We are the purchasing body for road, rail and waterway depots, and we are putting a framework out to tender. We need a remote-controlled tracked lawn mower for steep banks, so that no one has to walk or ride on them.

1. We expect to order 400 a year. It should be a middle-priced machine.
2. It cuts 800 mm wide. The operator sets the cutting height from the transmitter, from 30 mm or lower up to 120 mm or higher.
3. It works on banks of up to 45 degrees, going up, down and across, at any cutting height. It reaches at least 2.5 km/h on the level.
4. Ground pressure is at most 15 kPa, as the banks are often wet.
5. It passes 1.4 m gates and fits our trailers: at most 1.5 m long, 0.7 m high without the transmitter, and 300 kg with a full tank.
6. It takes the petrol engine that our depots already service: vertical shaft, 452 cc, 10 kW at 3600 rpm, electric start, four M8 holes on a 254 mm circle, 25.4 mm shaft with a 6.35 mm key. Its electrics are 24 V, like our other plant.
7. It mows for at least 1.5 hours on one tank.
8. Blade tips run at no more than 96.5 m/s, and stop within 5 seconds of the command.
9. A stop button on the machine, or loss of the radio, stops tracks, cutter and engine. The machine then stays put on the slope, and nothing restarts by itself.
10. The operator usually stands behind it. Stones must not reach them.
11. It works in rain and in the dust of dry grass.
12. One depot fitter changes the knives in 15 minutes with hand tools. Bearings and fasteners are standard sizes that several suppliers sell.

---

**What a 45 degree bank asks**

I aim at 250 kg and size the drives for 270 kg with a full tank. Climbing 45 degrees takes 270 × 9.81 × 0.707 = 1,870 N, and rolling resistance of a tenth of the ground load adds 190 N. The track's cords run at 103.5 mm radius on the sprocket, so each side needs 2,060 × 0.1035 / 2 = 107 N m.

Across the slope, the outer edge of the tread is 610 mm from the centre line. The machine would tip at 45 degrees only if its centre of mass were 610 mm up, which is about its full height. Nose up is the hard case, because the ground contact ends just behind the last road wheel.

**The engine rides on the deck**

The engine could stand on the frame and drive the cutter by belt. That belt would have to stay tight while the deck moves 132 mm up and down. I bolt the engine to the deck instead, with the cutter under its crankshaft. The price is a lifted mass of about 95 kg, and a centre of mass that rises with the cut.

The tracks then need power from a moving engine. Hydraulic motors would need pressure hoses that flex with every lift, and a leak would end up on a canal bank. I choose electric drive: a belt turns a 28 V, 2 kW generator on the deck, and only cables and a fuel hose cross to the frame. Two 12 V, 20 Ah batteries in series cover the peaks.

**Track drive**

Each side has a 1 kW, 3000 rpm motor on a bought 45:1 gearbox.

- Torque: 3.18 N m × 45 × 0.9 = 129 N m continuous, and 168 N m at the current limit. A 36:1 gearbox would give 103 N m continuous, which is 4 short of a 45 degree climb. The gearbox is rated at 200 N m.
- Speed: 67 rpm × 0.65 m a turn = 2.6 km/h.
- Key: 168 N m on a 30 mm shaft puts 11.2 kN on 45 × 3 mm of flank, or 83 MPa.

The gearbox bolts to a 12.7 mm plate on the track beam, with a strut to the frame. The sprocket slides on by hand, so no press force goes through the gearbox's bearings. A spring-applied brake on each motor closes when current fails.

At 40 degrees and full speed the motors draw 1,905 N × 0.723 m/s / 0.72 = 1.91 kW. With 55 W for the blade clutch, that is nearly all the generator gives. Above that the batteries help, or the machine slows.

**Running gear**

Four wheels a side at 250 mm spacing carry a 150 mm track. That gives 2,650 N / (2 × 150 × 750 mm) = 11.8 kPa on average. Each wheel is a turned hub with two drawn dishes, which run on either side of the track's guide horns. If half the machine lands on one wheel at 3 g, its two 6204 bearings share 4 kN. Loose spacers pass side load from the inner rings to the beam, so it never works on a press fit.

The idler sits in a fork whose stem slides in a square tube, pushed by an M16 bolt. A track is changed with the idler out of its fork, which takes two bolts.

**Lifting 95 kg level**

Four actuators, one at each corner, could each lag and twist the deck. I use one a side; the guides allow half a degree of lag, and the end switches bring both back into step. A tie bar joins two bell cranks, and links hang the deck from them. Two 19 mm posts in self-aligning ball bushings guide it.

The load is worst with the deck right up. There the deck rises 157 mm per radian of crank, against a 79 mm lever at the actuator, so 466 N × 157 / 79 = 0.93 kN. The actuators give 2.5 kN, and their screws lock themselves. The knives' edge travels from 19 to 151 mm above the ground.

**Cutter and guarding**

At 2250 rpm a 400 mm radius gives 94 m/s. A rigid blade would pass every stone's blow to the crankshaft, so two knives swing on 42CrMo4 steel bushes at the ends of a cranked bar. Each bush has a spigot in the bar, which takes the knife's pull. A flange nut spans the spigot's seat and clamps the bush.

An electromagnetic clutch-brake carries the rotor. Without current its 12 N m brake stops 0.19 kg m² from 236 rad/s in 3.7 s.

Behind the knives, where the operator stands, the deck has a steel wall through their plane. Clippings leave through ports 29 mm above the knives, behind rubber flaps. The front must let standing grass in, so below a 42 mm steel wall it has only a slit rubber skirt, which a stone could pass. Before the skirt hang 38 steel chains of 5 mm wire, 23 mm apart over nearly the whole cut. They are welded to the strip that clamps the skirt.

**Stopping, power and loose loops**

The stop button or a lost radio signal drops a relay that holds itself. The contactor opens, the track brakes close, the blade is braked, and the ignition is earthed. Only the start button pulls the relay in again.

Batteries and electronics sit in a rear box with a gasketed lid and two filtered fans. The generator leads, engine leads and fuel hose hang in free loops, held at both ends. I estimate at least 27 mm of slack in each over the whole lift.

**Making 400 a year**

This volume suits laser-cut and folded sheet, sawn tube and jig welding, which need few dedicated tools. Frame and deck are S235, covers and box DC01.

- Wheel dishes: 6,400 a year pay for a drawing tool.
- Idlers and sprockets: sand-cast ductile iron, with 2 degrees of draft, cast teeth, and 2.5 mm of stock on the hub faces.
- Hubs, axles and pulleys: turned.
- Bearings, belt, chains, gearboxes, motors, actuators and fasteners: bought.

**Assembly and service**

Frame, box, tank and deck are welded and coated first. Wheels, tank, electronics and drives go on the frame. The deck is built up on a bench, with engine, belt, clutch and balanced rotor, then raised into the frame and linked. The tracks go on last.

The belt is tensioned from above, at the generator's two nuts under its cover. Replacing it means taking off the rotor, the belt's guard and the clutch, which I accept for a direct-driven cutter.

**Check against the brief**

1. Price: not costed; bought units and working hours have to be priced before release.
2. Cut: met, 800 mm wide and 19 to 151 mm high, where 30 to 120 is asked. The tracks run outside the cut, so a strip of about 220 mm stays beside a wall.
3. Slope: missed nose up. I estimate that it tips back at 47 degrees at a 57 mm cut, at 45 at 120 mm, and at 44 with the deck right up. As it stands I would rate it for 40 degrees nose up. The last road wheels and the sprockets must move back, for which the length limit leaves 1,500 − 1,291 − 60 = 149 mm, as the idlers go 60 mm forward while a track wears; how far has to be worked out, with a margin over 45 degrees, and it costs a longer, heavier track. Across and nose down, 45 degrees holds for tipping; grip and engine oiling are to be tested. A 45 degree climb needs 107 N m, or 107 × 300 / 270 = 119 at the full 300 kg, against 129 continuous; that 8% rests on a guessed rolling resistance, to be measured on a wet bank before the motors are ordered. Speed: met, 2.6 km/h against 2.5, as the lightly loaded motors keep at least their rated 3000 rpm on the level.
4. Ground pressure: met as an average, 11.8 kPa of the 15 allowed, with the lugs sunk in. The mass sits toward the rear, so the pressure under the last wheels is higher and is to be tested.
5. Size: met, 1,291 mm long (1,351 on worn tracks; limit 1,500), 1,237 mm wide for 1,400 mm gates, and about 620 mm high under a limit of 700. Mass: 250 to 270 kg by estimate, to be weighed.
6. Engine and 24 V: met, but the engine's starter is a 12 V one and runs from the tap between the batteries.
7. Running time: 28 N m at 2250 rpm is 6.6 kW, or about 3.3 l/h, so 7 litres last about 2 hours. To be tested.
8. Tip speed: 94 m/s against 96.5 at a steady 2,250 rpm, but the limit is reached at 2,304 rpm, so the governor is set at 2,250 rpm with the cutter running free, and its screw is sealed. Its overshoot when the load drops isn't known; it is to be measured, and the setting lowered if it passes 2,304. Stopping: 3.7 s by calculation, to be tested.
9. Stop circuit: met in its logic as long as no relay or contactor welds shut; what happens then has to be worked out before release. At 300 kg each track brake must hold 300 × 9.81 × 0.707 × 0.1035 / 2 / 45 = 2.4 N m, which the motor's specification must still state; the brakes' hold on a slope is to be tested.
10. Stones: to be tested. The open front is the weak side, and its row of chains is part of that test; it may press tall grass down.
11. Rain and dust: to be tested.
12. Knives: one screw and one nut each; the 15 minutes are to be tested. Standard sizes: met for ball bearings and bolts; missed for the knives' bushes and the lift's bronze bushes and tie pins, which are made to drawing. The lift must take catalogue bushes and clevis pins. Such bushes are made to be pressed into a plate, while here the plates turn on clamped ones, so the pins, plates and gaps of its joints have to be worked out anew. A question to the buyer: may the knives' bushes stay special, if any supplier can have the drawing?

**Not yet safe nose up, nor proven in front**

In the model that follows, the last road wheels and sprockets haven't moved back yet, and the lift doesn't have its catalogue bushes and pins. Both hold up its release, and so do the pricing, the remedy for a relay or contactor that welds shut, the test with stones and the buyer's answer on the knives' bushes.

design.py (build123d, millimetres) builds the pieces and their assembly, and ends with product, the parts list, where each made piece names the folder of its shop programs. Its other words: bodies: what moves as one, the first standing still; joins: how the copies of a body hold; joints: a tree, each at 0 in the pose drawn; stops: copies that meet at the end of a range; loops: pins that close a linkage; couples: gears, screws, belts and cables; rolls: how it runs on the floor; cables: drawn only; order: each copy with the way it comes from, and how far; show: about six seconds of the product at work; along: threaded on before the wire is fixed; yearly: how many are made in a year; spec: the ratings, loads, sizes and flows of such a product; drives: what moves each axis. Part 1 of 4:

FILE: design.py
"""Remote-controlled tracked slope mower, 800 mm cut. X runs rearward, the left side is -Y."""

from math import acos, atan2, cos, degrees, hypot, radians, sin, sqrt, tan

from build123d import *


SIDES = (-1, 1)
BASE = (Align.CENTER, Align.CENTER, Align.MIN)
HUNG = (Align.CENTER, Align.CENTER, Align.MAX)

# Sheet gauges, and the inside bend radius of each
GA16, GA14, GA12, GA10, PLATE_5, PLATE_6, PLATE_10, PLATE_13 = 1.52, 1.9, 2.66, 3.42, 4.76, 6.35, 9.53, 12.7
BEND_R = {GA16: 2, GA14: 2, GA12: 2.5, GA10: 4, PLATE_5: 5, PLATE_10: 25}
EDGE_BREAK = 0.3  # on every laser-cut edge: small pieces are tumbled, and long blanks brushed before they are folded; drawn square
CLEAR = {3: 3.4, 4: 4.5, 5: 5.5, 6: 6.6, 8: 9, 10: 11, 12: 13.5}
PITCH = {3: 0.5, 4: 0.7, 5: 0.8, 6: 1, 8: 1.25, 10: 1.5, 12: 1.75, 16: 2}

# Standard parts: across flats, head, nut; washer bore, outside, thickness; bearing bore, outside, width
HEX = {4: (7, 2.8, 3.2), 5: (8, 3.5, 4.7), 6: (10, 4, 5.2), 8: (13, 5.3, 6.8), 10: (16, 6.4, 8.4), 12: (18, 7.5, 10.8), 16: (24, 10, 14.8)}
WASHER = {8: (8.4, 16, 1.6), 10: (10.5, 20, 2), 12: (13, 24, 2.5)}
WIDE_WASHER = {6: (6.4, 18, 1.6), 8: (8.4, 24, 2)}
NYLON_COLLAR = {4: 1.8, 5: 1.5, 6: 1.8, 8: 2.4, 10: 3, 12: 3.6}
CLINCH = {4: (5.4, 7.9, 2), 5: (6.4, 8.7, 2), 6: (8.7, 11, 4)}
B6201, B6204 = (12, 32, 10), (20, 47, 14)
TIGHT_BORE, KEY_PLAY = 0.02, 0.05
AXLE_SLIDE, AXLE_FLOAT = 0.015, 0.7  # a standing inner ring slides on its axle (g6), and clears the shoulder
HUB_GAP, SPACER_PLAY, SPACER_BORE, SPACER_D = 4, 0.3, 20.5, 27  # from a wheel's or idler's hub to its cheek, and the spacer there
SPACER_L = HUB_GAP - SPACER_PLAY

# Running gear
TRACK_Y, TRACK_W, CARCASS, LUG_H, HORN_H, LINKS = 540, 150, 20, 15, 30, 42
WHEEL_XS, WHEEL_R = (-375, -125, 125, 375), 65
WHEEL_Z = LUG_H + CARCASS + WHEEL_R
TOP_RUN = 316
IDLER_X, IDLER_R, SPROCKET_X, SPROCKET_R, ROLLER_X, ROLLER_R = -525, 77, 519, 100, -8, 46
IDLER_Z, SPROCKET_Z, ROLLER_Z = TOP_RUN - IDLER_R, TOP_RUN - SPROCKET_R, TOP_RUN - ROLLER_R + 1  # the rollers bear up the top run
TEETH, TOOTH_R, TOOTH_ANGLE, DISC_W, SPROCKET_WINDOWS, IDLER_WINDOWS, DRAFT = 10, 119, 178, 19, 7, 6, 2
RIM_IN, RIM_OUT, HUB_D, HUB_WAIST, HUB_BORE, DISH_R = 32, 57, 56, 60.325, 41.275, 5
AXLE_D, AXLE_TAP, ROLLER_TAP = 25.4, 22, 14
IDLER_HUB_D, CAST_STOCK = 64, 2.5
BEAM_W, BEAM_TOP, BEAM_END, LOBE_R = 140, 192, 384, 53
BEAM_IN = BEAM_W / 2 - GA10
HUB_HALF = BEAM_IN - HUB_GAP
ROLLER_IN, ROLLER_W, ROLLER_SEAT, ROLLER_AXLE_D, ROLLER_STAND_W, ROLLER_STAND_L = 31, 26, 39, 15.875, 46, 55
ROLLER_END = ROLLER_SEAT + B6201[2]
CIRCLIP_D, CIRCLIP_T, CIRCLIP_GROOVE = 33.7, 1.2, 1.3  # DIN 472 for a 32 mm bore

# Tensioner
FORK_IN, FORK_L, FORK_TILT = 33, 110, 8
IDLER_HUB_HALF = FORK_IN - HUB_GAP
SLIDE_TUBE, SLIDE_WALL, STEM, STEM_R, TUBE_WALL, TUBE_R = 44.45, 2.7, 38.1, 5, 3, 6.5
SLIDE_X0, SLIDE_X1, JACK_HEAD_X, JACK_L, JACK_PLATE, JACK_PLATE_T = -382, -190, -100, 140, 41.275, 19
SLIDE_Z = BEAM_TOP + SLIDE_TUBE / 2
JACK_TIP = JACK_HEAD_X - JACK_L
STEM_X0 = IDLER_X + FORK_L / cos(radians(FORK_TILT)) - (IDLER_Z - SLIDE_Z) * tan(radians(FORK_TILT))
STEM_L = JACK_TIP - PLATE_6 - STEM_X0
SLIDE_L = SLIDE_X1 - JACK_PLATE_T - SLIDE_X0
TENSION_IN = SLIDE_X1 - JACK_PLATE_T - JACK_TIP

# Track drive: an offset gearbox on the drive plate, with its motor pointing inboard in the open air under the box
DRIVE_PLATE_Y, DRIVE_PLATE_X, DRIVE_PLATE_TOP, STRUT_Z = 503, 310, 286, 255
REDUCER_Y, REDUCER_L, REDUCER_R, INPUT_OFFSET, RATIO = DRIVE_PLATE_Y - PLATE_13, 95, 68, 45, 45
FLANGE_PCD, FLANGE_TAP, REDUCER_SPIGOT, SPIGOT_L = 95, 16, 64, 10
FLANGE_HOLES = [(FLANGE_PCD / 2 * cos(radians(a)), FLANGE_PCD / 2 * sin(radians(a))) for a in (45, 135, 225, 315)]
SPROCKET_IN, SPROCKET_OUT, SPROCKET_HUB_D, SHAFT_D, SHAFT_BODY, SHAFT_TAP = -34, 14, 72, 30, 40, 19
SHAFT_SLIDE = 0.02  # H7/h6: the sprocket slides onto the greased shaft by hand, and the end screw clamps it against the shoulder
SHAFT_SHOULDER, SHAFT_END = TRACK_Y + SPROCKET_IN - REDUCER_Y, TRACK_Y + SPROCKET_OUT - 1 - REDUCER_Y
KEY_W, KEY_H, KEY_DEPTH, KEY_L, KEYWAY_TOP = 8, 7, 4, 45, 18.3  # DIN 6885 B for a 30 mm shaft: 83 MPa on its flank at 168 N m
KEY_SEAT = (SHAFT_D / 2 - KEY_DEPTH, 0, (SHAFT_SHOULDER + SHAFT_END) / 2)
MOTOR_X, MOTOR_Y = SPROCKET_X - INPUT_OFFSET, REDUCER_Y - REDUCER_L
MOTOR_D, MOTOR_L, BRAKE_L = 96, 185, 42
MOTOR_FLANGE, MOTOR_FLANGE_T, MOTOR_BOLT, MOTOR_PILOT, PILOT_H = 110, 10, 46, 95, 3  # 110 frame: M8 on a 130 mm circle
MOTOR_SHAFT_D, MOTOR_SHAFT_L, MOTOR_KEY, MOTOR_TAP, MOTOR_BLOCK = 19, 40, 6, 12, MOTOR_L - 30
MOTOR_HOLES = [(i * MOTOR_BOLT, j * MOTOR_BOLT) for i in SIDES for j in SIDES]

# Frame
RAIL_W, RAIL_H, RAIL_OUT, RAIL_Z, RAIL_WALL = 38.1, 50.8, 400, 413, 2.5
RAIL_Y, RAIL_IN = RAIL_OUT - RAIL_W / 2, RAIL_OUT - RAIL_W
NOSE_X, NOSE_CUT, BOX_X0 = -535, 125, 388
MITRE = 22.5
CROSS_X = NOSE_X + RAIL_W / 2
RAIL_X0 = NOSE_X + NOSE_CUT + RAIL_W / 2 * tan(radians(MITRE))
CROSS_HALF = RAIL_Y - (RAIL_X0 - CROSS_X)
NOSE_L = (RAIL_X0 - CROSS_X) * sqrt(2)
VENT_XS = (-340, -305)
PIVOT_SLEEVE, BOLT_SLEEVE = (22.225, 4.76, 22.5), (14.287, 2.6, 14.5)  # tube, wall, and the hole that it is welded into
UPRIGHT, UPRIGHT_XS, LEAN, UPRIGHT_TOP, UPRIGHT_L = 44.45, (-378, 360), 15, (404.5, 431), 308
REAR_CROSS, REAR_CROSS_Z = 38.1, 366
REAR_CROSS_HALF = UPRIGHT_TOP[0] + (UPRIGHT_TOP[1] - REAR_CROSS_Z) * tan(radians(LEAN)) - UPRIGHT / cos(radians(LEAN))
STRUT_L = DRIVE_PLATE_Y - PLATE_13 - UPRIGHT_TOP[0] - (UPRIGHT_TOP[1] - STRUT_Z) * tan(radians(LEAN))

# Bumper
BUMPER_D, BUMPER_WALL, BUMPER_R, BUMPER_X, BUMPER_Z, BUMPER_HALF, BUMPER_WING, BUMPER_SWEEP = 34.925, 2, 75, -610, 408, 440, 172, 35
HOOP_FOOT, HOOP_H, HOOP_ANGLE = 290, 146, 50
HOOP_TOP = HOOP_FOOT - HOOP_H / tan(radians(HOOP_ANGLE))
STUB, STUB_WALL, STUB_R, STUB_Y, STUB_BOLT, STUB_COPE = 28.575, 2, 4, 185, 32, 11
STUB_L = NOSE_X - PLATE_5 - BUMPER_X - STUB_COPE

# Lift
PIVOT_XS, CLEVIS_IN, EYE_W = (-230, 195), 22.225, 21
CLEVIS_OUT = CLEVIS_IN + 2 * GA10
LIFT_Y = RAIL_OUT + CLEVIS_OUT / 2
TOP_ARM, TOP_ANGLE, LOW_ARM, LOW_ANGLE, LINK_L, LUG_OFFSET = 90, 85, 125, -50, 128, 25
CRANK_RANGE = (-26, 35)
TOP_PIN = (TOP_ARM * cos(radians(TOP_ANGLE)), TOP_ARM * sin(radians(TOP_ANGLE)))
LOW_PIN = (LOW_ARM * cos(radians(LOW_ANGLE)), LOW_ARM * sin(radians(LOW_ANGLE)))
LINK_TILT = degrees(acos((LOW_PIN[0] - LUG_OFFSET) / LINK_L))
LUG_Z = RAIL_Z + LOW_PIN[1] - LINK_L * sin(radians(LINK_TILT))
CRANK_Y0, CRANK_Y1 = LIFT_Y - PLATE_6 / 2, LIFT_Y + PLATE_6 / 2
PIVOT_D, LINK_PIN_D, TIE_PIN_D, RUN, FLOAT, BUSH_FLANGE = 18, 14, 10, 0.06, 0.35, 1.5
PIVOT_FLANGE = CRANK_Y0 - RAIL_OUT - FLOAT
BUSH_L = PLATE_6 + 2 * FLOAT
TIE_L, TIE_W = PIVOT_XS[1] - PIVOT_XS[0], CLEVIS_IN
TIE_H, TIE_WALL, TIE_R, TIE_DROP, TIE_END, TIE_END_R, TIE_SLOT_W, TIE_SLOT_L = 28.575, 2, 3.5, 2.5, 13, 11, 9.525, 34
TIE_X, TIE_Z = PIVOT_XS[0] + TOP_PIN[0], RAIL_Z + TOP_PIN[1]
ROD_PIN, TAIL_PIN = (16, 576), (316, 576)
STAND_FOOT, STAND_BACK, STAND_RIB_AT, STAND_RIB_H = RAIL_Z - 15 - TAIL_PIN[1], 12, (-57, -143), 24
ACTUATOR_L, ROD_D, CLEVIS_HOLE = TAIL_PIN[0] - ROD_PIN[0], 22, 10.3
SHOULDER_L, SHOULDER_THREAD, SHIM_T = 30, 13, 1
POST_X, POST_Y, POST_D, POST_L, GUIDE_BOLT, GUIDE_TOP, GUIDE_PCD, FOOT_BOLT = -30, 328, 19.05, 329, 32, 441, 43.7, 72
SOCKET_D, SOCKET_BORE, SOCKET_H = 34.925, 19.2, 30
GUIDE_SCREWS = [(i * GUIDE_PCD / sqrt(8), j * GUIDE_PCD / sqrt(8)) for i in SIDES for j in SIDES]

# Deck: sizes from the crankshaft axis and the top face
DECK_X, DECK_Z, DECK_HALF, DECK_END, DECK_ARC, DECK_DEPTH = POST_X, 174, 430, 475, 560, 122
DECK_UNDER = DECK_Z - GA10
DECK_FLAT = DECK_HALF - GA10 - BEND_R[GA10]
DECK_STRAIGHT = DECK_END - DECK_ARC + sqrt(DECK_ARC**2 - DECK_FLAT**2)
WALL_R, WALL_H, WALL_ANGLE = DECK_ARC - 6, 42, 49.5
SKIRT_T, SKIRT_H, STRIP_H, SKIRT_BOLT_DROP, SKIRT_BOLT_STEP, SKIRT_BOLTS = 4, 112, 22, 18, 11.5, 9  # sides, rear wall and skirts end 5 mm under the cut
SKIRT_BOLT_ANGLES = [(k - SKIRT_BOLTS // 2) * SKIRT_BOLT_STEP for k in range(SKIRT_BOLTS)]
SLIT_ANGLES = [a + SKIRT_BOLT_STEP / 2 for a in SKIRT_BOLT_ANGLES[:-1]]
SLIT_W, SLIT_H = 2, 70
CHAIN_D, CHAIN_W, CHAIN_L, CHAIN_PITCH, CHAIN_LINKS, CHAIN_DROP, CHAINS = 5, 18, 31, 21.5, 5, 4, 38  # the pitch is 21, drawn longer so that the links join
CHAIN_ANGLES = [(k - (CHAINS - 1) / 2) * SKIRT_BOLT_STEP / 5 for k in range(CHAINS)]  # between the skirt's bolts, and clear of the uprights when the deck is up
REAR_WALL_H, PORT_ANGLES, PORT_HALF, PORT_DROP, PORT_H = DECK_DEPTH - GA10, SKIRT_BOLT_ANGLES[1:-1], 4, 46, 34
RIB_XS, RIB_YS, RIB_H, CROSS_RIB_H, RIB_RELIEF = (-175, 335), (107, 343), 40, 60, 6  # a closed frame, with a bearer beside the engine's bolts
RIB_X, RIB_L = (sum(RIB_XS) + PLATE_5) / 2, RIB_XS[1] - RIB_XS[0] - PLATE_5
ENGINE_PCD = 254  # the 10 inch bolt circle of vertical-shaft engines
ENGINE_BOLTS = [(i * ENGINE_PCD / sqrt(8), j * ENGINE_PCD / sqrt(8)) for i in SIDES for j in SIDES]
GENERATOR_X, GENERATOR_EAR, GENERATOR_SHAFT, BELT_SLACKEN, BELT_TAKE_UP = 230, 78, 17, 15, 21
GENERATOR_EAR_T, CARRIAGE_L, CARRIAGE_SQUARE = 16, 35, (8.5, 3)
COVER_X0, COVER_X1, COVER_HALF, COVER_H, COVER_FOOT, FLAP_GAP = 160, 312, 122, 200, 30, 4.5
GUARD_X0, GUARD_H, GUARD_HOLE, GUARD_FLAP_HALF = -100, 44, 146, RIB_YS[0] - 2
FLAP_HALF = COVER_HALF - GA14 - BEND_R[GA14] - 2
COVER_GLAND = (GENERATOR_X, 174)
COVER_BOLTS = [(x, j * (COVER_HALF + 18)) for x in (COVER_X0 + 22, COVER_X1 - 22) for j in SIDES]
GUARD_BOLTS = [(10, y) for _, y in COVER_BOLTS[:2]]

# Cutter
CUT, CUT_Z, BLADE_ANGLE, KNIFE_PIVOT, KNIFE_TIP_W, KNIFE_BEVEL = 800, 57, 30, 285, 36, 25
KNIFE_L = sqrt((CUT / 2) ** 2 - (KNIFE_TIP_W / 2) ** 2) - KNIFE_PIVOT
KNIFE_BUSH_D, KNIFE_BUSH_L, KNIFE_FLANGE, KNIFE_FLANGE_D, KNIFE_SPIGOT, KNIFE_SPIGOT_L = 28, PLATE_5 + 0.8, 3, 40, 20, 8
KNIFE_SEAT_MOUTH = KNIFE_SPIGOT + 1.2
KNIFE_SCREW_L, KNIFE_HEAD_D = 40, 26.9  # ISO 10642 M12
KNIFE_NUT_D, KNIFE_NUT_RIM, KNIFE_NUT_CONE, KNIFE_NUT_THREAD, KNIFE_NUT_H = 26, 1.8, 25, 12, 16.1  # DIN 6926 M12
BAR_W, BAR_CRANK, BAR_KNEES, BAR_BOLTS, CLUTCH_SPIGOT = 76, 10, (160, 220), (45, 100), 52
BAR_END_Z = CUT_Z + (PLATE_5 + KNIFE_BUSH_L) / 2
KNIFE_BUSH_Z, BAR_Z = BAR_END_Z - KNIFE_BUSH_L - KNIFE_FLANGE, BAR_END_Z + BAR_CRANK
HOLDER_Z = BAR_Z + PLATE_10
CLUTCH_Z, PULLEY_Z, PULLEY_W = HOLDER_Z + PLATE_5, 143, 22
CLUTCH_R, CLUTCH_STOP_Y, CLUTCH_STOP_W, CLUTCH_STOP_H, CLUTCH_LEAD_AT, GROMMET_HOLE = 70, 89, 18, 39, (138, 80), 12
CRANKSHAFT_D, CRANK_KEY, CRANK_END, CRANK_BOLT_D = 25.4, 6.35, 97, 11.11  # 1 inch shaft, 1/4 inch key, 7/16-20 UNF
CRANK_KEY_X, CRANK_KEY_L, GENERATOR_KEY, GENERATOR_KEY_X, GENERATOR_KEY_L = 9.3, 60, 5, 5.5, 16
ENGINE_PULLEY_D, GENERATOR_PULLEY_D, BELT_W, BELT_H, GROOVE_DEPTH, GROOVE_ANGLE = 130, 76, 13, 8, 12, 19  # A section

# Box, tank and electrics
BOX_X1, BOX_Z0, BOX_Z1, BOX_SLOPE, BOX_PROUD = 578, 318, 573, 92, 3
BOX_HALF, BOX_FLOOR = RAIL_OUT - GA14, BOX_Z0 + GA14
GASKET_W, GASKET_T, GASKET_ROOM, BOX_LIP = 15, 5, 3.5, 27
FAN_X, FAN_Z, FAN, FAN_DEPTH, FAN_HOLES, VENT_SLOTS, FILTER_T = 507, 431, 80, 25, 71.5, 16, 3
FAN_SCREWS = [(FAN_X + i * FAN_HOLES / 2, FAN_Z + j * FAN_HOLES / 2) for i in SIDES for j in SIDES]
LID_FRONT_SCREWS, LID_REAR_SCREWS = [(y, 559) for y in (-120, 120)], [(y, 333) for y in (-360, -120, 120, 360)]
PANEL_YS, PANEL_D = (-75, -25, 30, 85), 22
PANEL_X, PANEL_Z = BOX_X1 - BOX_SLOPE / 2, BOX_Z1 - BOX_SLOPE / 2
UPPER_GLANDS, LOWER_GLANDS, ANTENNA_AT = [(s * 372, 522) for s in SIDES], [(s * 224, 338) for s in SIDES], (322, 522)
FLOOR_GLANDS = [(534, s * 252) for s in SIDES]
SMALL_GLAND, LARGE_GLAND = (16, 8, 10.2, 19, 25), (25, 9, 18, 29, 33)  # thread and its length, bore, across flats, height
TANK_X0, TANK_HALF, TANK_H, FILLER_Y, OUTLET_Y, FILLER_D, OUTLET_D = 297, 258, 160, -205, 0, 44, 19.05
TANK_Z0, TANK_DEPTH = REAR_CROSS_Z + REAR_CROSS / 2, BOX_X0 - TANK_X0
OUTLET_X, OUTLET_H, TAP_THREAD, TAP_PITCH, TAP_L, TAP_TAIL, TAP_BORE, PICKUP_H = 20, 12, 10, 1.25, 44, 30, 3, 32
TANK_BOLTS = [(j * (TANK_HALF + 17), z) for j in SIDES for z in (45, 125)]
BATTERY, STRAP_X, STRAP_BOLT_Y = (77, 181, 167), 453, 205
PAD_L, PAD_W, PAD_T, PAD_ROOM, PAD_Y, PAD_RAMP = 120, 12, 10, 7.5, 75, (15, 5)
BATTERY_X = BOX_X0 + GA14 + PAD_ROOM + BATTERY[0] / 2
PLATE_X = BATTERY_X + BATTERY[0] / 2 + PAD_ROOM + GA14
PLATE_HALF, PLATE_TOP, PLATE_BOLT_X, PLATE_BOLT_STEP, PLATE_BOLT_COUNT = 235, 482, 497, 80, 6  # the batteries lean on the plate, so its foot is bolted all along the bend
PLATE_BOLTS = [(PLATE_BOLT_X, (k - (PLATE_BOLT_COUNT - 1) / 2) * PLATE_BOLT_STEP) for k in range(PLATE_BOLT_COUNT)]
CONTROLLER_AT, BOARD_AT, CONTACTOR_AT, FUSE_AT, RECEIVER_AT = (-155, 412), (0, 412), (125, 440), (204, 425), (125, 368)
UNIT_SCREWS = [(y + i * a, z + j * b) for (y, z), a, b in ((CONTROLLER_AT, 62, 40),) for i in SIDES for j in SIDES] + [
    (y + i * a, z + i * b) for (y, z), a, b in ((CONTACTOR_AT, 36, 0), (FUSE_AT, 0, 42), (RECEIVER_AT, 32, 0)) for i in SIDES]
BOARD_W, BOARD_H, BOARD_T, STANDOFF, EAR_T = 130, 96, 1.6, 10, 3
EQUALISER_AT = (445, 315)
EQUALISER_SCREWS = [(EQUALISER_AT[0], EQUALISER_AT[1] + s * 43) for s in SIDES]
BOARD_HOLES = [(i * (BOARD_W / 2 - 5), j * (BOARD_H / 2 - 5)) for i in SIDES for j in SIDES]
TERMINALS = {"supply": (-48, 41), "meter": (-37, 41), "start": (-24, 41), "controller": (-10, 41), "stop": (3, 41), "coil": (15, 41), "fans": (27, 41), "receiver": (46, 41),
             "left lift": (-44, -41), "right lift": (-30, -41), "engine": (10, -41), "clutch": (32, -41), "throttle": (46, -41)}
TRANSMITTER_AT = (438, 140)

# Rubber-lined P-clips hold the loops of fuel hose and engine loom that follow the deck. Their long tabs leave room for the driver
HOSE_D, LOOM_D = 10, 13
P_CLIP_W, P_CLIP_WALL, P_CLIP_TAB, P_CLIP_REACH, P_CLIP_TILT = 12, 2.5, 1, 14, 15
COVER_CLIP_X, COVER_CLIP_ZS, TUBE_CLIP_Y, TUBE_CLIP_TAP = COVER_X0 + 25, (116, 167), -120, 5


def polar(r, angle):
    return r * cos(radians(angle)), r * sin(radians(angle))


def outline(points):
    """A face in XY through (x, y) or (x, y, corner radius)."""
    corners = []
    for k, p in enumerate(points):
        a, b, c = (Vector(*q[:2]) for q in (points[k - 1], p, points[(k + 1) % len(points)]))
        if len(p) < 3:
            corners.append([b])
            continue
        u, v = (a - b).normalized(), (c - b).normalized()
        half = radians(u.get_angle(v)) / 2
        corners.append([b + u * (p[2] / tan(half)), b + (u + v).normalized() * (p[2] / sin(half) - p[2]), b + v * (p[2] / tan(half))])
    edges = []
    for here, after in zip(corners, corners[1:] + corners[:1]):
        if len(here) == 3:
            edges.append(Edge.make_three_point_arc(*here))
        if (after[0] - here[-1]).length > 1e-6:
            edges.append(Edge.make_line(here[-1], after[0]))
    face = Face(Wire(edges))
    return face if face.normal_at().Z > 0 else -face


def folded(points, t, r=None):
    """The section of sheet t thick that lies to the left of a line of corner points, with its bend radii."""
    line = [Vector(*p) for p in points]
    ways = [(b - a).normalized() for a, b in zip(line, line[1:])]
    near, far, r = [], [], r or BEND_R[t]
    for k, p in enumerate(line):
        u, v = ways[max(k - 1, 0)], ways[min(k, len(ways) - 1)]
        q = p + Vector(-u.Y - v.Y, u.X + v.X) * (t / (1 + u.dot(v)))
        turn = u.cross(v).Z
        radii = [(), ()] if abs(turn) < 1e-9 else [(r + t,), (r,)][:: 1 if turn > 0 else -1]
        near.append((p.X, p.Y, *radii[0]))
        far.append((q.X, q.Y, *radii[1]))
    return outline(near + far[::-1])


def turned(profile):
    """The half section (radius, z) of a round piece."""
    return Plane.XZ * outline(profile)


def box_section(w, h, wall, r=TUBE_R):
    with BuildSketch() as section:
        RectangleRounded(w, h, r)
        RectangleRounded(w - 2 * wall, h - 2 * wall, r - wall, mode=Mode.SUBTRACT)
    return section.sketch


def both_ends(half):
    """A profile that is the same on both sides of z = 0."""
    return half + [(p[0], -p[1], *p[2:]) for p in half[::-1]]


def both_sides(half):
    """An outline that is the same on both sides of x = 0."""
    return half + [(-p[0], *p[1:]) for p in half[::-1]]


def loop_round(wheels, grow=0):
    """The straights and arcs of a band that runs anticlockwise round wheels (x, y, r)."""
    normals = []
    for (x0, y0, r0), (x1, y1, r1) in zip(wheels, wheels[1:] + wheels[:1]):
        normals.append(degrees(atan2(y1 - y0, x1 - x0) - acos((r0 - r1) / hypot(x1 - x0, y1 - y0))))
    on = lambda k, angle: Vector(*wheels[k][:2]) + Vector(*polar(wheels[k][2] + grow, angle))
    edges = []
    for k, angle in enumerate(normals):
        before = normals[k - 1]
        edges.append(Edge.make_three_point_arc(on(k, before), on(k, before + (angle - before) % 360 / 2), on(k, angle)))
        edges.append(Edge.make_line(on(k, angle), on((k + 1) % len(wheels), angle)))
    return edges


# ---------------------------------------------------------------- frame

def make_side_rail():
    length = BOX_X0 - RAIL_X0
    with BuildPart() as rail:
        extrude(Plane.YZ.offset(-RAIL_W) * box_section(RAIL_W, RAIL_H, RAIL_WALL), length + RAIL_W)
        split(bisect_by=Plane((0, 0, 0), z_dir=(*polar(1, -MITRE), 0)))
        with BuildSketch(Plane.XZ):
            with Locations(*[(x - RAIL_X0, 0) for x in PIVOT_XS]):
                Circle(PIVOT_SLEEVE[2] / 2)
            with Locations(*[(POST_X + i * GUIDE_BOLT - RAIL_X0, 0) for i in SIDES]):
                Circle(BOLT_SLEEVE[2] / 2)
        extrude(amount=RAIL_W, both=True, mode=Mode.SUBTRACT)
        with Locations(*[(x - RAIL_X0, 0) for x in VENT_XS]):
            Cylinder(CLEAR[8] / 2, 2 * RAIL_H, mode=Mode.SUBTRACT)
    return rail.part


def sleeve(d, wall):
    """It keeps a through bolt from crushing the frame's tube."""
    return ring(d - 2 * wall, d, RAIL_W)


def make_pivot_sleeve():
    return sleeve(*PIVOT_SLEEVE[:2])


def make_bolt_sleeve():
    return sleeve(*BOLT_SLEEVE[:2])


def mitred_tube(w, h, wall, half, mitre):
    """A tube along X that is longest on its -Y side."""
    with BuildPart() as tube:
        extrude(Plane.YZ * box_section(w, h, wall), half + w, both=True)
        split(bisect_by=Plane((-half, 0, 0), z_dir=(*polar(1, -mitre), 0)))
        split(bisect_by=Plane((half, 0, 0), z_dir=(*polar(1, 180 + mitre), 0)))
    return tube.part


def make_nose_tube():
    return mitred_tube(RAIL_W, RAIL_H, RAIL_WALL, NOSE_L / 2, MITRE)


def make_front_cross_tube():
    with BuildPart() as tube:
        add(mitred_tube(RAIL_W, RAIL_H, RAIL_WALL, CROSS_HALF, MITRE))
        with Locations(*[(s * STUB_Y + i * STUB_BOLT, 0, BUMPER_Z - RAIL_Z) for s in SIDES for i in SIDES]):
            Cylinder(BOLT_SLEEVE[2] / 2, 2 * RAIL_W, rotation=(90, 0, 0), mode=Mode.SUBTRACT)
    return tube.part


def make_rear_cross_tube():
    with BuildPart() as tube:
        add(mitred_tube(REAR_CROSS, REAR_CROSS, RAIL_WALL, REAR_CROSS_HALF, LEAN))
        with Locations((TUBE_CLIP_Y, -REAR_CROSS / 2, 0)):  # tapped in its underside, for the fuel hose's clip
            Cylinder(TUBE_CLIP_TAP / 2, 3 * RAIL_WALL, rotation=(90, 0, 0), mode=Mode.SUBTRACT)
    return tube.part


def on_upright(y, z):
    """A point of the frame's cross section, along and across the leaning upright."""
    dy, dz = y - UPRIGHT_TOP[0], z - UPRIGHT_TOP[1]
    c, s = polar(1, LEAN)
    return dy * s - dz * c, dy * c + dz * s + UPRIGHT / 2


RAIL_NOTCH = [on_upright(RAIL_OUT, RAIL_Z + 40), on_upright(RAIL_OUT, RAIL_Z - RAIL_H / 2), on_upright(RAIL_OUT - 60, RAIL_Z - RAIL_H / 2)]
BEAM_FLAT = [on_upright(TRACK_Y - BEAM_W / 2, z) for z in (100, BEAM_TOP + 15)]


def make_upright():
    with BuildPart() as upright:
        extrude(Plane.YZ * box_section(UPRIGHT, UPRIGHT, TUBE_WALL), UPRIGHT_L)
        with BuildSketch():
            add(outline([RAIL_NOTCH[0], RAIL_NOTCH[1], RAIL_NOTCH[2], (RAIL_NOTCH[0][0], RAIL_NOTCH[2][1])]))
            add(outline([*BEAM_FLAT, (BEAM_FLAT[0][0], BEAM_FLAT[1][1])]))
        extrude(amount=UPRIGHT, both=True, mode=Mode.SUBTRACT)
    return upright.part


def make_track_beam():
    low, mid = WHEEL_Z - LOBE_R - BEAM_TOP, WHEEL_Z - BEAM_TOP
    inner, outer = WHEEL_XS[2:]
    edge = [(inner - 58, mid - 8, 20), (inner - 33, low, 40), (inner + 33, low, 40), (inner + 58, mid - 8, 20), ((inner + outer) / 2, mid + 13, 150),
            (outer - 58, mid - 8, 20), (outer - 33, low, 40), (outer + 56, low, 36), (BEAM_END, -10), (BEAM_END, 5)]
    with BuildPart() as beam:
        extrude(Plane.YZ * folded([(BEAM_W / 2, low - 5), (BEAM_W / 2, 0), (-BEAM_W / 2, 0), (-BEAM_W / 2, low - 5)], GA10), outer + 80, both=True)
        with BuildSketch(Plane.XZ):
            add(outline([(0, mid + 13, 150), *both_sides(edge)]))
            with Locations(*[(x, mid) for x in WHEEL_XS]):
                Circle(CLEAR[10] / 2, mode=Mode.SUBTRACT)
        extrude(amount=BEAM_W, both=True, mode=Mode.INTERSECT)
    return beam.part


def make_drive_plate():
    x0, foot, top = DRIVE_PLATE_X - SPROCKET_X, BEAM_TOP - SPROCKET_Z, DRIVE_PLATE_TOP - SPROCKET_Z
    with BuildPart() as plate:
        with BuildSketch():
            add(outline([(x0, foot), (BEAM_END - SPROCKET_X + 3, foot), (-125, foot - 10, 6), (-70, foot - 10, 20), (-40, -top, 45), (top, -top, 66), (top, top, 66), (x0, top, 6)]))
            Circle(REDUCER_SPIGOT / 2 + 0.15, mode=Mode.SUBTRACT)
            with Locations(*FLANGE_HOLES):
                Circle(CLEAR[8] / 2, mode=Mode.SUBTRACT)
        extrude(amount=PLATE_13)
    return plate.part


def make_drive_strut():  # from the drive plate to the leaning upright
    with BuildPart() as strut:
        extrude(Plane.YZ * box_section(REAR_CROSS, REAR_CROSS, RAIL_WALL), STRUT_L + REAR_CROSS)
        split(bisect_by=Plane((STRUT_L, 0, 0), z_dir=(*polar(1, 180 - LEAN), 0)))
    return strut.part


def make_roller_cheek():
    with BuildPart() as cheek:
        with BuildSketch():
            add(outline(both_sides([(ROLLER_STAND_L / 2, BEAM_TOP - ROLLER_Z), (ROLLER_STAND_L / 2, 0, 10)])))
            Circle(ROLLER_AXLE_D / 2 + 0.1, mode=Mode.SUBTRACT)
        extrude(amount=GA10)
    return cheek.part


def make_actuator_cheek():
    with BuildPart() as cheek:
        with BuildSketch():
            add(outline([(STAND_BACK, STAND_FOOT), (STAND_BACK, 12, 11), (-12, 12, 11), (-12, -22, 20), (-59, -118, 10), (-59, -147, 8), (-14, STAND_FOOT, 6)]))
            Circle(CLEVIS_HOLE / 2, mode=Mode.SUBTRACT)
            add(outline([(-21, -72, 4), (-48, -130, 6), (-46, -146, 4), (-21, -146, 4)]), mode=Mode.SUBTRACT)
        extrude(amount=GA10)
    return cheek.part


def between_cheeks(height):
    with BuildPart() as web:
        Box(CLEVIS_IN, height, GA10, align=(Align.CENTER, Align.MIN, Align.MIN))
    return web.part


def make_actuator_web():
    return between_cheeks(-STAND_FOOT - 20)


def make_actuator_rib():
    return between_cheeks(STAND_RIB_H)


# ---------------------------------------------------------------- bumper

def bent_tube(corners):
    with BuildPart() as tube:
        with BuildLine() as path:
            FilletPolyline(*corners, radius=BUMPER_R)
        with BuildSketch(Plane(corners[0], z_dir=Vector(corners[1]) - Vector(corners[0]))):
            Circle(BUMPER_D / 2)
            Circle(BUMPER_D / 2 - BUMPER_WALL, mode=Mode.SUBTRACT)
        sweep(path=path.line)
    return tube.part


WING_Y, WING_X = polar(BUMPER_WING, BUMPER_SWEEP)
BAR_CORNERS = [(WING_X, -BUMPER_HALF - WING_Y, 0), (0, -BUMPER_HALF, 0), (0, BUMPER_HALF, 0), (WING_X, BUMPER_HALF + WING_Y, 0)]
HOOP_CORNERS = [(0, -HOOP_FOOT, 0), (0, -HOOP_TOP, HOOP_H), (0, HOOP_TOP, HOOP_H), (0, HOOP_FOOT, 0)]
HOOP_LAND = 5


def make_bumper_bar():
    return bent_tube(BAR_CORNERS)


def make_bumper_hoop():
    with BuildPart() as hoop:
        add(bent_tube(HOOP_CORNERS))
        Cylinder(BUMPER_D / 2, 3 * HOOP_FOOT, rotation=(90, 0, 0), mode=Mode.SUBTRACT)
        with Locations((0, 0, HOOP_LAND)):
            Box(2 * BUMPER_D, 3 * HOOP_FOOT, BUMPER_D, align=HUNG, mode=Mode.SUBTRACT)
    return hoop.part


def make_bumper_plate():
    r = BUMPER_D / 2
    edge = lambda z: HOOP_FOOT - r / sin(radians(HOOP_ANGLE)) - z / tan(radians(HOOP_ANGLE))
    with BuildPart() as plate:
        with BuildSketch():
            add(outline(both_sides([(edge(r), r, 4), (edge(HOOP_H - r), HOOP_H - r, BUMPER_R - r)])))
            for s in SIDES:
                add(outline([(s * 222, 34, 1), (s * 178, 88, 1), (s * 178, 34, 1), (s * 192, 50, 1)]), mode=Mode.SUBTRACT)
        extrude(amount=GA14)
    return plate.part


def make_bumper_stub():
    with BuildPart() as stub:
        extrude(Plane.YZ * box_section(STUB, STUB, STUB_WALL, STUB_R), STUB_L)
        with Locations((-STUB_COPE, 0)):
            Cylinder(BUMPER_D / 2, 2 * STUB, mode=Mode.SUBTRACT)
    return stub.part


def make_bumper_foot():
    with BuildPart() as foot:
        with BuildSketch():
            RectangleRounded(2 * STUB_BOLT + 26, 38, 6)
            with GridLocations(2 * STUB_BOLT, 0, 2, 1):
                Circle(CLEAR[8] / 2, mode=Mode.SUBTRACT)
            Circle(3, mode=Mode.SUBTRACT)  # vents the stub
        extrude(amount=PLATE_5)
    return foot.part


# ---------------------------------------------------------------- running gear

def bearing_seat(face, bearing, bore):
    """From the bore behind a bearing out to the chamfered mouth of its seat."""
    r = (bearing[1] - TIGHT_BORE) / 2
    return [(bore / 2, face - bearing[2]), (r, face - bearing[2]), (r, face - 0.6), (r + 0.6, face)]


def journal(shoulder, end, d, body):
    """From the end of a shaft back over its shoulder."""
    return [(d / 2 - 1, end), (d / 2, end - 1), (d / 2, shoulder), (body / 2 - 0.5, shoulder), (body / 2, shoulder - 0.5)]


HUB_OUTSIDE = [(HUB_D / 2 - 0.6, HUB_HALF), (HUB_D / 2 - 0.1, HUB_HALF - 0.5), (HUB_D / 2 - 0.1, RIM_IN), (HUB_WAIST / 2, RIM_IN)]
HUB_INSIDE = bearing_seat(HUB_HALF, B6204, HUB_BORE)
WHEEL_AXLE = journal(HUB_HALF - B6204[2] - AXLE_FLOAT, BEAM_IN, B6204[0] - AXLE_SLIDE, AXLE_D)
IDLER_AXLE = journal(IDLER_HUB_HALF - B6204[2] - AXLE_FLOAT, FORK_IN, B6204[0] - AXLE_SLIDE, AXLE_D)
ROLLER_AXLE = journal(ROLLER_SEAT, ROLLER_END - 0.2, B6201[0] - 0.01, ROLLER_AXLE_D)
IDLER_INSIDE = bearing_seat(IDLER_HUB_HALF, B6204, HUB_BORE)


def tapped_end(end, d, depth):
    """The profile of a tapped hole in a shaft's end, from the point of its drill outward."""
    core, deep = (d - PITCH[d]) / 2, end - depth - 3 * PITCH[d]
    return [(0, deep - 0.6 * core), (core, deep), (core, end - depth), (d / 2, end - depth), (d / 2, end)]


def make_wheel_hub():
    with BuildPart() as hub:
        revolve(turned(both_ends(HUB_INSIDE + HUB_OUTSIDE)))
    return hub.part


def make_wheel_dish():
    h = RIM_OUT - RIM_IN
    with BuildPart() as dish:
        revolve(turned([(HUB_D / 2, 0), (WHEEL_R, 0, DISH_R + GA12), (WHEEL_R, h), (WHEEL_R - GA12, h), (WHEEL_R - GA12, GA12, DISH_R), (HUB_D / 2, GA12)]))
    return dish.part


def axle(profile, d, depth):
    with BuildPart() as shaft:
        revolve(turned(both_ends(tapped_end(profile[0][1], d, depth) + profile)))
    return shaft.part


def make_wheel_axle():
    return axle(WHEEL_AXLE, 10, AXLE_TAP)


def make_idler_axle():
    return axle(IDLER_AXLE, 10, AXLE_TAP)


def make_bearing_spacer():  # takes a wheel's or idler's side load from the inner ring into the cheek
    return ring(SPACER_BORE, SPACER_D, SPACER_L)


def make_roller_axle():
    return axle(ROLLER_AXLE, 6, ROLLER_TAP)


def drafted(face, half, draft=DRAFT):
    """A prism about z = 0 that narrows toward both ends, or widens with a negative draft."""
    with BuildPart() as prism:
        extrude(face, half, taper=draft)
        mirror(about=Plane.XY)
    return prism.part


def idler_casting():
    rim, hub, web, slope, end = DISC_W / 2, IDLER_HUB_D / 2, 5, tan(radians(DRAFT)), IDLER_HUB_HALF + CAST_STOCK
    half = [(0, end), (hub, end, 2), (hub + 1.5, web, 3), (IDLER_R - 13, web, 2), (IDLER_R - 10, rim, 2), (IDLER_R - rim * slope, rim, 2)]
    with BuildPart() as idler:
        revolve(turned([*half, (IDLER_R, 0), *[(p[0], -p[1], *p[2:]) for p in half[::-1]]]))
        window = drafted(outline([(42, -13, 7.5), (58, -17, 7.5), (58, 17, 7.5), (42, 13, 7.5)]), rim, -DRAFT)
        with PolarLocations(0, IDLER_WINDOWS, 30):
            add(window, mode=Mode.SUBTRACT)
    return idler.part


def make_idler():
    with BuildPart() as idler:
        add(idler_casting())
        Cylinder(2 * IDLER_R, 2 * IDLER_HUB_HALF, mode=Mode.INTERSECT)
        revolve(turned(both_ends(IDLER_INSIDE + [(0, IDLER_HUB_HALF)])), mode=Mode.SUBTRACT)
    return idler.part


def sprocket_casting():
    rim, hub, web, root, step = DISC_W / 2, SPROCKET_HUB_D / 2, 6.5, SPROCKET_R, 360 / TEETH
    inner, outer = SPROCKET_IN - CAST_STOCK, SPROCKET_OUT + CAST_STOCK
    teeth = []
    for a in (TOOTH_ANGLE + k * step for k in range(TEETH)):
        teeth += [(*polar(root, a - 8), 4), (*polar(TOOTH_R, a - 3.8), 4), (*polar(TOOTH_R, a + 3.8), 4), (*polar(root, a + 8), 4), (*polar(root + 1.5, a + step / 2), 50)]
    with BuildPart() as sprocket:
        add(drafted(outline(teeth), rim))
        Cylinder(90, 2 * DISC_W, mode=Mode.SUBTRACT)
        revolve(turned([(0, inner), (hub - 1, inner, 2), (hub, -web, 3), (84, -web, 3), (87, -rim), (92, -rim),
                        (92, rim), (87, rim), (84, web, 3), (hub, web, 3), (hub - 0.6, outer, 2), (0, outer)]))
        window = drafted(outline([(43, -9, 4), (77, -21, 5), (82, 0, 60), (77, 21, 5), (43, 9, 4)]), rim + 1, -DRAFT)
        with PolarLocations(0, SPROCKET_WINDOWS, 104):
            add(window, mode=Mode.SUBTRACT)
    return sprocket.part


def keyed_bore(d, key, top):
    with BuildSketch() as bore:
        Circle(d / 2)
        Rectangle(top, key, align=(Align.MIN, Align.CENTER))
    return bore.sketch


def make_sprocket():
    with BuildPart() as sprocket:
        add(sprocket_casting())
        with Locations((0, 0, SPROCKET_IN)):
            Cylinder(2 * TOOTH_R, SPROCKET_OUT - SPROCKET_IN, align=BASE, mode=Mode.INTERSECT)
        extrude(keyed_bore(SHAFT_D, KEY_W, KEYWAY_TOP), 40, both=True, mode=Mode.SUBTRACT)
    return sprocket.part


ROLLER_EDGE, ROLLER_EYE, ROLLER_BORE = 4, 24, B6201[1] - 0.08
ROLLER_LIP, ROLLER_GROOVE = ROLLER_END - ROLLER_IN, ROLLER_SEAT - ROLLER_IN - CIRCLIP_GROOVE
ROLLER_INSIDE = [(ROLLER_BORE / 2 + 0.6, 0), (ROLLER_BORE / 2, 0.6), (ROLLER_BORE / 2, ROLLER_LIP), (ROLLER_EYE / 2, ROLLER_LIP)]
ROLLER_FACE = [(ROLLER_EYE / 2, ROLLER_W - 3), (30, ROLLER_W - 3), (37, ROLLER_W)]


def make_carrier_roller():
    with BuildPart() as roller:
        revolve(turned([*ROLLER_INSIDE, *ROLLER_FACE, (ROLLER_R, ROLLER_W, ROLLER_EDGE), (ROLLER_R, 0, ROLLER_EDGE)]))
        with Locations((0, 0, ROLLER_GROOVE)):  # a circlip keeps the bearing in when the nylon swells
            Cylinder(CIRCLIP_D / 2, CIRCLIP_GROOVE, align=BASE, mode=Mode.SUBTRACT)
    return roller.part


def make_fork_half():  # two are welded into a U that is too deep for the brake
    out = FORK_IN + PLATE_5
    with BuildPart() as half:
        extrude(folded([(-30, -out), (FORK_L, -out), (FORK_L, 0)], PLATE_5), 45, both=True)
        with BuildSketch(Plane.XZ):
            add(outline([(FORK_L + 1, -39), (FORK_L + 1, 39), (FORK_L - 14, 39), (-26, 24, 14), (-26, -24, 14), (FORK_L - 14, -39)]))
            Circle(CLEAR[10] / 2, mode=Mode.SUBTRACT)
            add(outline([(28, -13, 7), (64, -18, 7), (64, 18, 7), (28, 13, 7)]), mode=Mode.SUBTRACT)
        extrude(amount=out + 1, both=True, mode=Mode.INTERSECT)
    return half.part


def make_fork_stem():
    with BuildPart() as stem:
        extrude(Plane.YZ.offset(-STEM) * box_section(STEM, STEM, TUBE_WALL, STEM_R), STEM_L + STEM)
        split(bisect_by=Plane((0, 0, 0), z_dir=(cos(radians(FORK_TILT)), 0, -sin(radians(FORK_TILT)))))
    return stem.part


def make_stem_pad():
    with BuildPart() as pad:
        with BuildSketch():
            RectangleRounded(STEM - 4, STEM - 4, 4)
        extrude(amount=PLATE_6)
    return pad.part


def make_slide_tube():
    with BuildPart() as tube:
        extrude(Plane.YZ * box_section(SLIDE_TUBE, SLIDE_TUBE, SLIDE_WALL), SLIDE_L)
    return tube.part


def make_jack_plate():
    with BuildPart() as plate:
        with BuildSketch():
            Rectangle(JACK_PLATE, JACK_PLATE)
            Circle(8, mode=Mode.SUBTRACT)
        extrude(amount=JACK_PLATE_T)
    return plate.part


# ---------------------------------------------------------------- track drive

def ring(bore, outside, length):
    with BuildPart() as piece:
        Cylinder(outside / 2, length, align=BASE)
        Cylinder(bore / 2, length, align=BASE, mode=Mode.SUBTRACT)
    return piece.part


END_WASHER_D, END_WASHER_T = 38, PLATE_5


def make_end_washer():
    return ring(CLEAR[8], END_WASHER_D, END_WASHER_T)


# ---------------------------------------------------------------- lift

def make_bell_crank():
    with BuildPart() as crank:
        with BuildSketch():
            add(Face(Wire(loop_round([(0, 0, 22), (*TOP_PIN, 12)]))))
            add(Face(Wire(loop_round([(0, 0, 22), (*LOW_PIN, 14)]))))
            add(outline([(0, 0), (LOW_PIN[0] + 11, LOW_PIN[1] + 8), (37, 8, 80), (TOP_PIN[0] + 11, TOP_PIN[1] + 2)]))
            Circle(PIVOT_D / 2, mode=Mode.SUBTRACT)
            with Locations(TOP_PIN):
                Circle(TIE_PIN_D / 2, mode=Mode.SUBTRACT)
            with Locations(LOW_PIN):
                Circle(CLEAR[8] / 2, mode=Mode.SUBTRACT)
        extrude(amount=PLATE_6)
    return crank.part

def make_deck_link():
    with BuildPart() as link:
        with BuildSketch():
            SlotArc(Edge.make_three_point_arc((0, 0), (LINK_L / 2, 12), (LINK_L, 0)), 28)
            SlotArc(Edge.make_three_point_arc((32, 9), (LINK_L / 2, 12), (LINK_L - 32, 9)), 11, mode=Mode.SUBTRACT)
            with Locations((0, 0), (LINK_L, 0)):
                Circle(LINK_PIN_D / 2, mode=Mode.SUBTRACT)
        extrude(amount=PLATE_6)
    return link.part


def flanged(d, length, flange_d, flange, *root):
    """The outside of a bush or pin, from its small end to the back of its flange at z = 0. root: a radius under the flange."""
    top = flange + length
    return [(d / 2 - 0.4, top), (d / 2, top - 0.4), (d / 2, flange, *root), (flange_d / 2, flange), (flange_d / 2, 0)]


PIVOT_BUSH = flanged(PIVOT_D - RUN, BUSH_L, 28, PIVOT_FLANGE), 12.2
LINK_BUSH = flanged(LINK_PIN_D - RUN, BUSH_L, 22, BUSH_FLANGE), 8.2
KNIFE_SHOULDER = KNIFE_FLANGE + KNIFE_BUSH_L
KNIFE_BUSH = [*flanged(KNIFE_SPIGOT - 0.1, KNIFE_SPIGOT_L, KNIFE_BUSH_D - 0.3, KNIFE_SHOULDER, 0.5)[:4], *flanged(KNIFE_BUSH_D - 0.3, KNIFE_BUSH_L, KNIFE_FLANGE_D, KNIFE_FLANGE, 0.5)[2:]], 12.2
KNIFE_SINK = [(KNIFE_HEAD_D / 2, 0), (KNIFE_BUSH[1] / 2, (KNIFE_HEAD_D - KNIFE_BUSH[1]) / 2)]
TIE_PIN_HEAD, CLIP_WIRE, CLIP_HOLE, CLIP_AT = 2.5, 2, 2.2, TIE_W + 1.6
TIE_PIN_NECK = TIE_PIN_D + 0.06  # tight in the bar's outer wall, so that the crank turns on the pin and the thin walls don't wear
TIE_PIN = [*flanged(TIE_PIN_D - RUN, CLIP_AT + 4.5, 15, TIE_PIN_HEAD)[:2], ((TIE_PIN_D - RUN) / 2, TIE_PIN_HEAD + TIE_WALL + 0.5),
           (TIE_PIN_NECK / 2, TIE_PIN_HEAD + TIE_WALL), *flanged(TIE_PIN_NECK, TIE_WALL, 15, TIE_PIN_HEAD)[2:]]
TIE_SPACER_D, TIE_SPACER_L = 15, (TIE_W - 2 * TIE_WALL - PLATE_6) / 2 - FLOAT


def bush(outside, bore):
    with BuildPart() as piece:
        revolve(turned([(bore / 2, outside[0][1]), *outside, (bore / 2, 0)]))
    return piece.part


def make_pivot_bush():
    return bush(*PIVOT_BUSH)


def make_link_bush():
    return bush(*LINK_BUSH)


def make_tie_pin():
    with BuildPart() as pin:
        add(bush(TIE_PIN, 0))
        with Locations((0, 0, TIE_PIN_HEAD + CLIP_AT)):
            Cylinder(CLIP_HOLE / 2, 2 * TIE_PIN_D, rotation=(0, 90, 0), mode=Mode.SUBTRACT)
    return pin.part


def make_tie_spacer():
    return ring(TIE_PIN_D + 0.2, TIE_SPACER_D, TIE_SPACER_L)


def make_tie_bar():
    half = TIE_L / 2 + TIE_END
    with BuildPart() as bar:
        extrude(Plane.YZ * box_section(TIE_W, TIE_H, TIE_WALL, TIE_R), half, both=True)
        with BuildSketch(Plane.XZ):
            RectangleRounded(2 * half, TIE_H + 1, TIE_END_R)
            with Locations(*[(s * TIE_L / 2, -TIE_DROP) for s in SIDES]):
                Circle(TIE_PIN_D / 2, mode=Mode.SUBTRACT)
        extrude(amount=TIE_W, both=True, mode=Mode.INTERSECT)
        with BuildSketch():  # ways for the cranks
            with GridLocations(2 * half, 0, 2, 1):
                SlotCenterToCenter(2 * (TIE_END + TIE_SLOT_L), TIE_SLOT_W)
        extrude(amount=-TIE_H, mode=Mode.SUBTRACT)
    return bar.part


def make_tie_cheek():
    foot = TIE_Z + TIE_DROP - ROD_PIN[1]
    with BuildPart() as cheek:
        with BuildSketch():
            add(outline([(13, foot, 3), (13, 13, 12), (-15, 13, 12), (-29, foot + 22), (-29, foot, 3)]))
            Circle(CLEVIS_HOLE / 2, mode=Mode.SUBTRACT)
            with Locations((-5, -27)):
                Circle(7, mode=Mode.SUBTRACT)
        extrude(amount=GA10)
    return cheek.part


GUIDE_BACK, GUIDE_BORE = RAIL_IN - POST_Y, 31.75


def make_guide_bracket():  # takes a 3/4 inch flanged ball bushing, which aligns itself when one actuator lags
    with BuildPart() as bracket:
        extrude(Plane.YZ * folded([(GUIDE_BACK, RAIL_Z - GUIDE_TOP - 15), (GUIDE_BACK, 0), (-32, 0)], GA10), GUIDE_BOLT + 14, both=True)
        extrude(outline(both_sides([(GUIDE_BOLT + 14, GUIDE_BACK + 1), (GUIDE_BOLT + 14, 22), (24, -31, 16)])), 60, both=True, mode=Mode.INTERSECT)
        Cylinder(GUIDE_BORE / 2 + 0.2, 20, mode=Mode.SUBTRACT)
        with Locations(*GUIDE_SCREWS):
            Cylinder(CLEAR[5] / 2, 20, mode=Mode.SUBTRACT)
        with Locations(*[(i * GUIDE_BOLT, GUIDE_BACK, RAIL_Z - GUIDE_TOP) for i in SIDES]):
            Cylinder(CLEAR[8] / 2, 20, rotation=(90, 0, 0), mode=Mode.SUBTRACT)
    return bracket.part


POST_TAP, POST_CHAMFER = 23, 1


def make_guide_post():
    r, c = POST_D / 2, POST_CHAMFER
    with BuildPart() as post:
        revolve(turned([*[(x, -z) for x, z in tapped_end(0, 10, POST_TAP)], (r - c, 0), (r, c), (r, POST_L - c), (r - c, POST_L), (0, POST_L)]))
    return post.part


def make_post_foot():
    with BuildPart() as foot:
        with BuildSketch():
            RectangleRounded(2 * FOOT_BOLT + 36, 54, 6)
            Circle(CLEAR[10] / 2, mode=Mode.SUBTRACT)
            with GridLocations(2 * FOOT_BOLT, 0, 2, 1):  # slots to line the post up with its bushing
                SlotOverall(16, 10, rotation=90, mode=Mode.SUBTRACT)
        extrude(amount=PLATE_10)
    return foot.part


def make_post_socket():
    return ring(SOCKET_BORE, SOCKET_D, SOCKET_H)


# ---------------------------------------------------------------- deck and cutter

def make_deck():
    with BuildPart() as deck:
        extrude(Plane.YZ * folded([(DECK_HALF, -DECK_DEPTH), (DECK_HALF, 0), (-DECK_HALF, 0), (-DECK_HALF, -DECK_DEPTH)], GA10), DECK_STRAIGHT, both=True)
        with BuildSketch():
            with BuildLine():
                for s in SIDES:
                    ThreePointArc((s * DECK_STRAIGHT, -DECK_FLAT), (s * DECK_END, 0), (s * DECK_STRAIGHT, DECK_FLAT))
                    Line((-DECK_STRAIGHT, s * DECK_FLAT), (DECK_STRAIGHT, s * DECK_FLAT))
            make_face()
        extrude(amount=-GA10)
        with BuildSketch():
            Circle(32.2)  # the engine's register
            with Locations(*ENGINE_BOLTS, *[(i * FOOT_BOLT, s * POST_Y) for i in SIDES for s in SIDES]):
                Circle(CLEAR[8] / 2)
            with GridLocations(0, 2 * POST_Y, 1, 2):
                Circle(12)
            with Locations(*COVER_BOLTS, *GUARD_BOLTS):
                Circle(CLEAR[6] / 2)
            with Locations(CLUTCH_LEAD_AT):
                Circle(GROMMET_HOLE / 2)
            with Locations((GENERATOR_X + (BELT_TAKE_UP - BELT_SLACKEN) / 2, 0)):  # slots to fit and tension the belt
                SlotCenterToCenter(BELT_TAKE_UP + BELT_SLACKEN, 36)
                with GridLocations(0, 2 * GENERATOR_EAR, 1, 2):
                    SlotCenterToCenter(BELT_TAKE_UP + BELT_SLACKEN, CLEAR[8])
        extrude(amount=-GA10, mode=Mode.SUBTRACT)
    return deck.part


def curved_band(r, t, height, angle):
    """A rolled strip about Z, inside radius r, that hangs from z = 0 and is centred on +X."""
    with BuildPart() as band:
        revolve(Rot(0, 0, -angle) * turned([(r, 0), (r + t, 0), (r + t, -height), (r, -height)]), revolution_arc=2 * angle)
    return band.part


def skirt_layer(r, t, height, angle, hole, drop):
    with BuildPart() as layer:
        add(curved_band(r, t, height, angle))
        with Locations(*[Rot(0, 0, a) * Pos(r, 0, -drop) * Rot(0, 90, 0) for a in SKIRT_BOLT_ANGLES]):
            Cylinder(hole / 2, 4 * t, mode=Mode.SUBTRACT)
    return layer.part


def make_deck_wall():
    return skirt_layer(WALL_R - GA10, GA10, WALL_H, WALL_ANGLE, CLEAR[6], SKIRT_BOLT_DROP)


def make_rear_wall():  # steel through the knives' plane where the operator stands; clippings leave by ports above it, behind the flaps
    with BuildPart() as wall:
        add(skirt_layer(WALL_R - GA10, GA10, REAR_WALL_H, WALL_ANGLE, CLEAR[6], SKIRT_BOLT_DROP))
        with Locations(*[Rot(0, 0, a) * Pos(0, 0, -PORT_DROP) for a in PORT_ANGLES]):
            add(curved_band(WALL_R - 2 * GA10, 3 * GA10, PORT_H, PORT_HALF), mode=Mode.SUBTRACT)
    return wall.part


def make_skirt():
    with BuildPart() as skirt:
        add(skirt_layer(WALL_R, SKIRT_T, SKIRT_H, WALL_ANGLE, CLEAR[6], STRIP_H / 2))
        with Locations(*[Rot(0, 0, a) * Pos(WALL_R, 0, -SKIRT_H) for a in SLIT_ANGLES]):
            Box(4 * SKIRT_T, SLIT_W, SLIT_H, align=BASE, mode=Mode.SUBTRACT)
    return skirt.part


def make_skirt_strip():
    return skirt_layer(WALL_R + SKIRT_T, GA14, STRIP_H, WALL_ANGLE, CLEAR[6], STRIP_H / 2)


def deck_rib(half, height):
    """Its upper corners clear the bends and welds that it meets."""
    with BuildPart() as rib:
        extrude(outline(both_sides([(half - RIB_RELIEF, 0), (half, -RIB_RELIEF), (half, -height)])), PLATE_5)
    return rib.part


def make_deck_rib():  # between the cross ribs
    return deck_rib(RIB_L / 2, RIB_H)


def make_front_rib():  # from side to side
    return deck_rib(DECK_HALF - GA10, CROSS_RIB_H)


def make_rear_rib():  # its ends meet the rear wall
    return deck_rib(sqrt((WALL_R - GA10) ** 2 - (RIB_XS[1] + PLATE_5 + DECK_ARC - DECK_END) ** 2), CROSS_RIB_H)


def make_clutch_stop():  # stands loosely in the fork of the clutch's field, and takes the brake's torque
    with BuildPart() as stop:
        extrude(outline(both_sides([(CLUTCH_STOP_W / 2, 0), (CLUTCH_STOP_W / 2, -CLUTCH_STOP_H, 3)])), PLATE_5)
    return stop.part


def make_deck_lug():
    with BuildPart() as lug:
        with BuildSketch():
            add(outline(both_sides([(19, DECK_Z - LUG_Z), (19, 16, 12)])))
            Circle(CLEAR[8] / 2, mode=Mode.SUBTRACT)
        extrude(amount=PLATE_6)
    return lug.part


def hat(half, height, foot, t):
    """The section of a cover that stands on y = 0 on two feet."""
    return folded([(half + foot, t), (half, t), (half, height), (-half, height), (-half, t), (-half - foot, t)], t)


def end_flap(x, way, height):
    """The section of the flap that shuts the front (-1) or rear (1) end of a cover."""
    line = [(x + way * FLAP_GAP, 4), (x + way * FLAP_GAP, height), (x, height)]
    return Plane.XZ * folded(line[::way], GA14)


def make_generator_cover():
    with BuildPart() as cover:
        extrude(Plane.YZ.offset(COVER_X0) * hat(COVER_HALF, COVER_H, COVER_FOOT, GA14), COVER_X1 - COVER_X0)
        extrude(end_flap(COVER_X1, 1, COVER_H), FLAP_HALF, both=True)
        with BuildSketch(Plane.XZ):
            with Locations(((COVER_X0 + COVER_X1) / 2, 92)):
                with GridLocations(12, 84, 8, 2):
                    SlotOverall(30, 5, rotation=90)
        extrude(amount=COVER_HALF, both=True, mode=Mode.SUBTRACT)
        with Locations((COVER_GLAND[0], -COVER_HALF, COVER_GLAND[1])):
            Cylinder(LARGE_GLAND[0] / 2 + 0.15, 10, rotation=(90, 0, 0), mode=Mode.SUBTRACT)
        with Locations(*[(COVER_CLIP_X, s * COVER_HALF, z) for s, z in zip(SIDES, COVER_CLIP_ZS)]):  # for the P-clips
            Cylinder(CLINCH[5][0] / 2, 10, rotation=(90, 0, 0), mode=Mode.SUBTRACT)
        with Locations(*COVER_BOLTS):
            Cylinder(CLEAR[6] / 2, 10, mode=Mode.SUBTRACT)
    return cover.part


def make_belt_guard():  # a closed pan under both pulleys
    with BuildPart() as guard:
        extrude(Plane.YZ.offset(GUARD_X0) * hat(COVER_HALF, GUARD_H, COVER_FOOT, GA14), COVER_X1 - GUARD_X0)
        for x, way in zip((GUARD_X0, COVER_X1), SIDES):
            extrude(end_flap(x, way, GUARD_H), GUARD_FLAP_HALF, both=True)
        Cylinder(GUARD_HOLE / 2, 3 * GUARD_H, mode=Mode.SUBTRACT)
        with Locations(*COVER_BOLTS, *GUARD_BOLTS):
            Cylinder(CLINCH[6][0] / 2, 10, mode=Mode.SUBTRACT)
    return guard.part
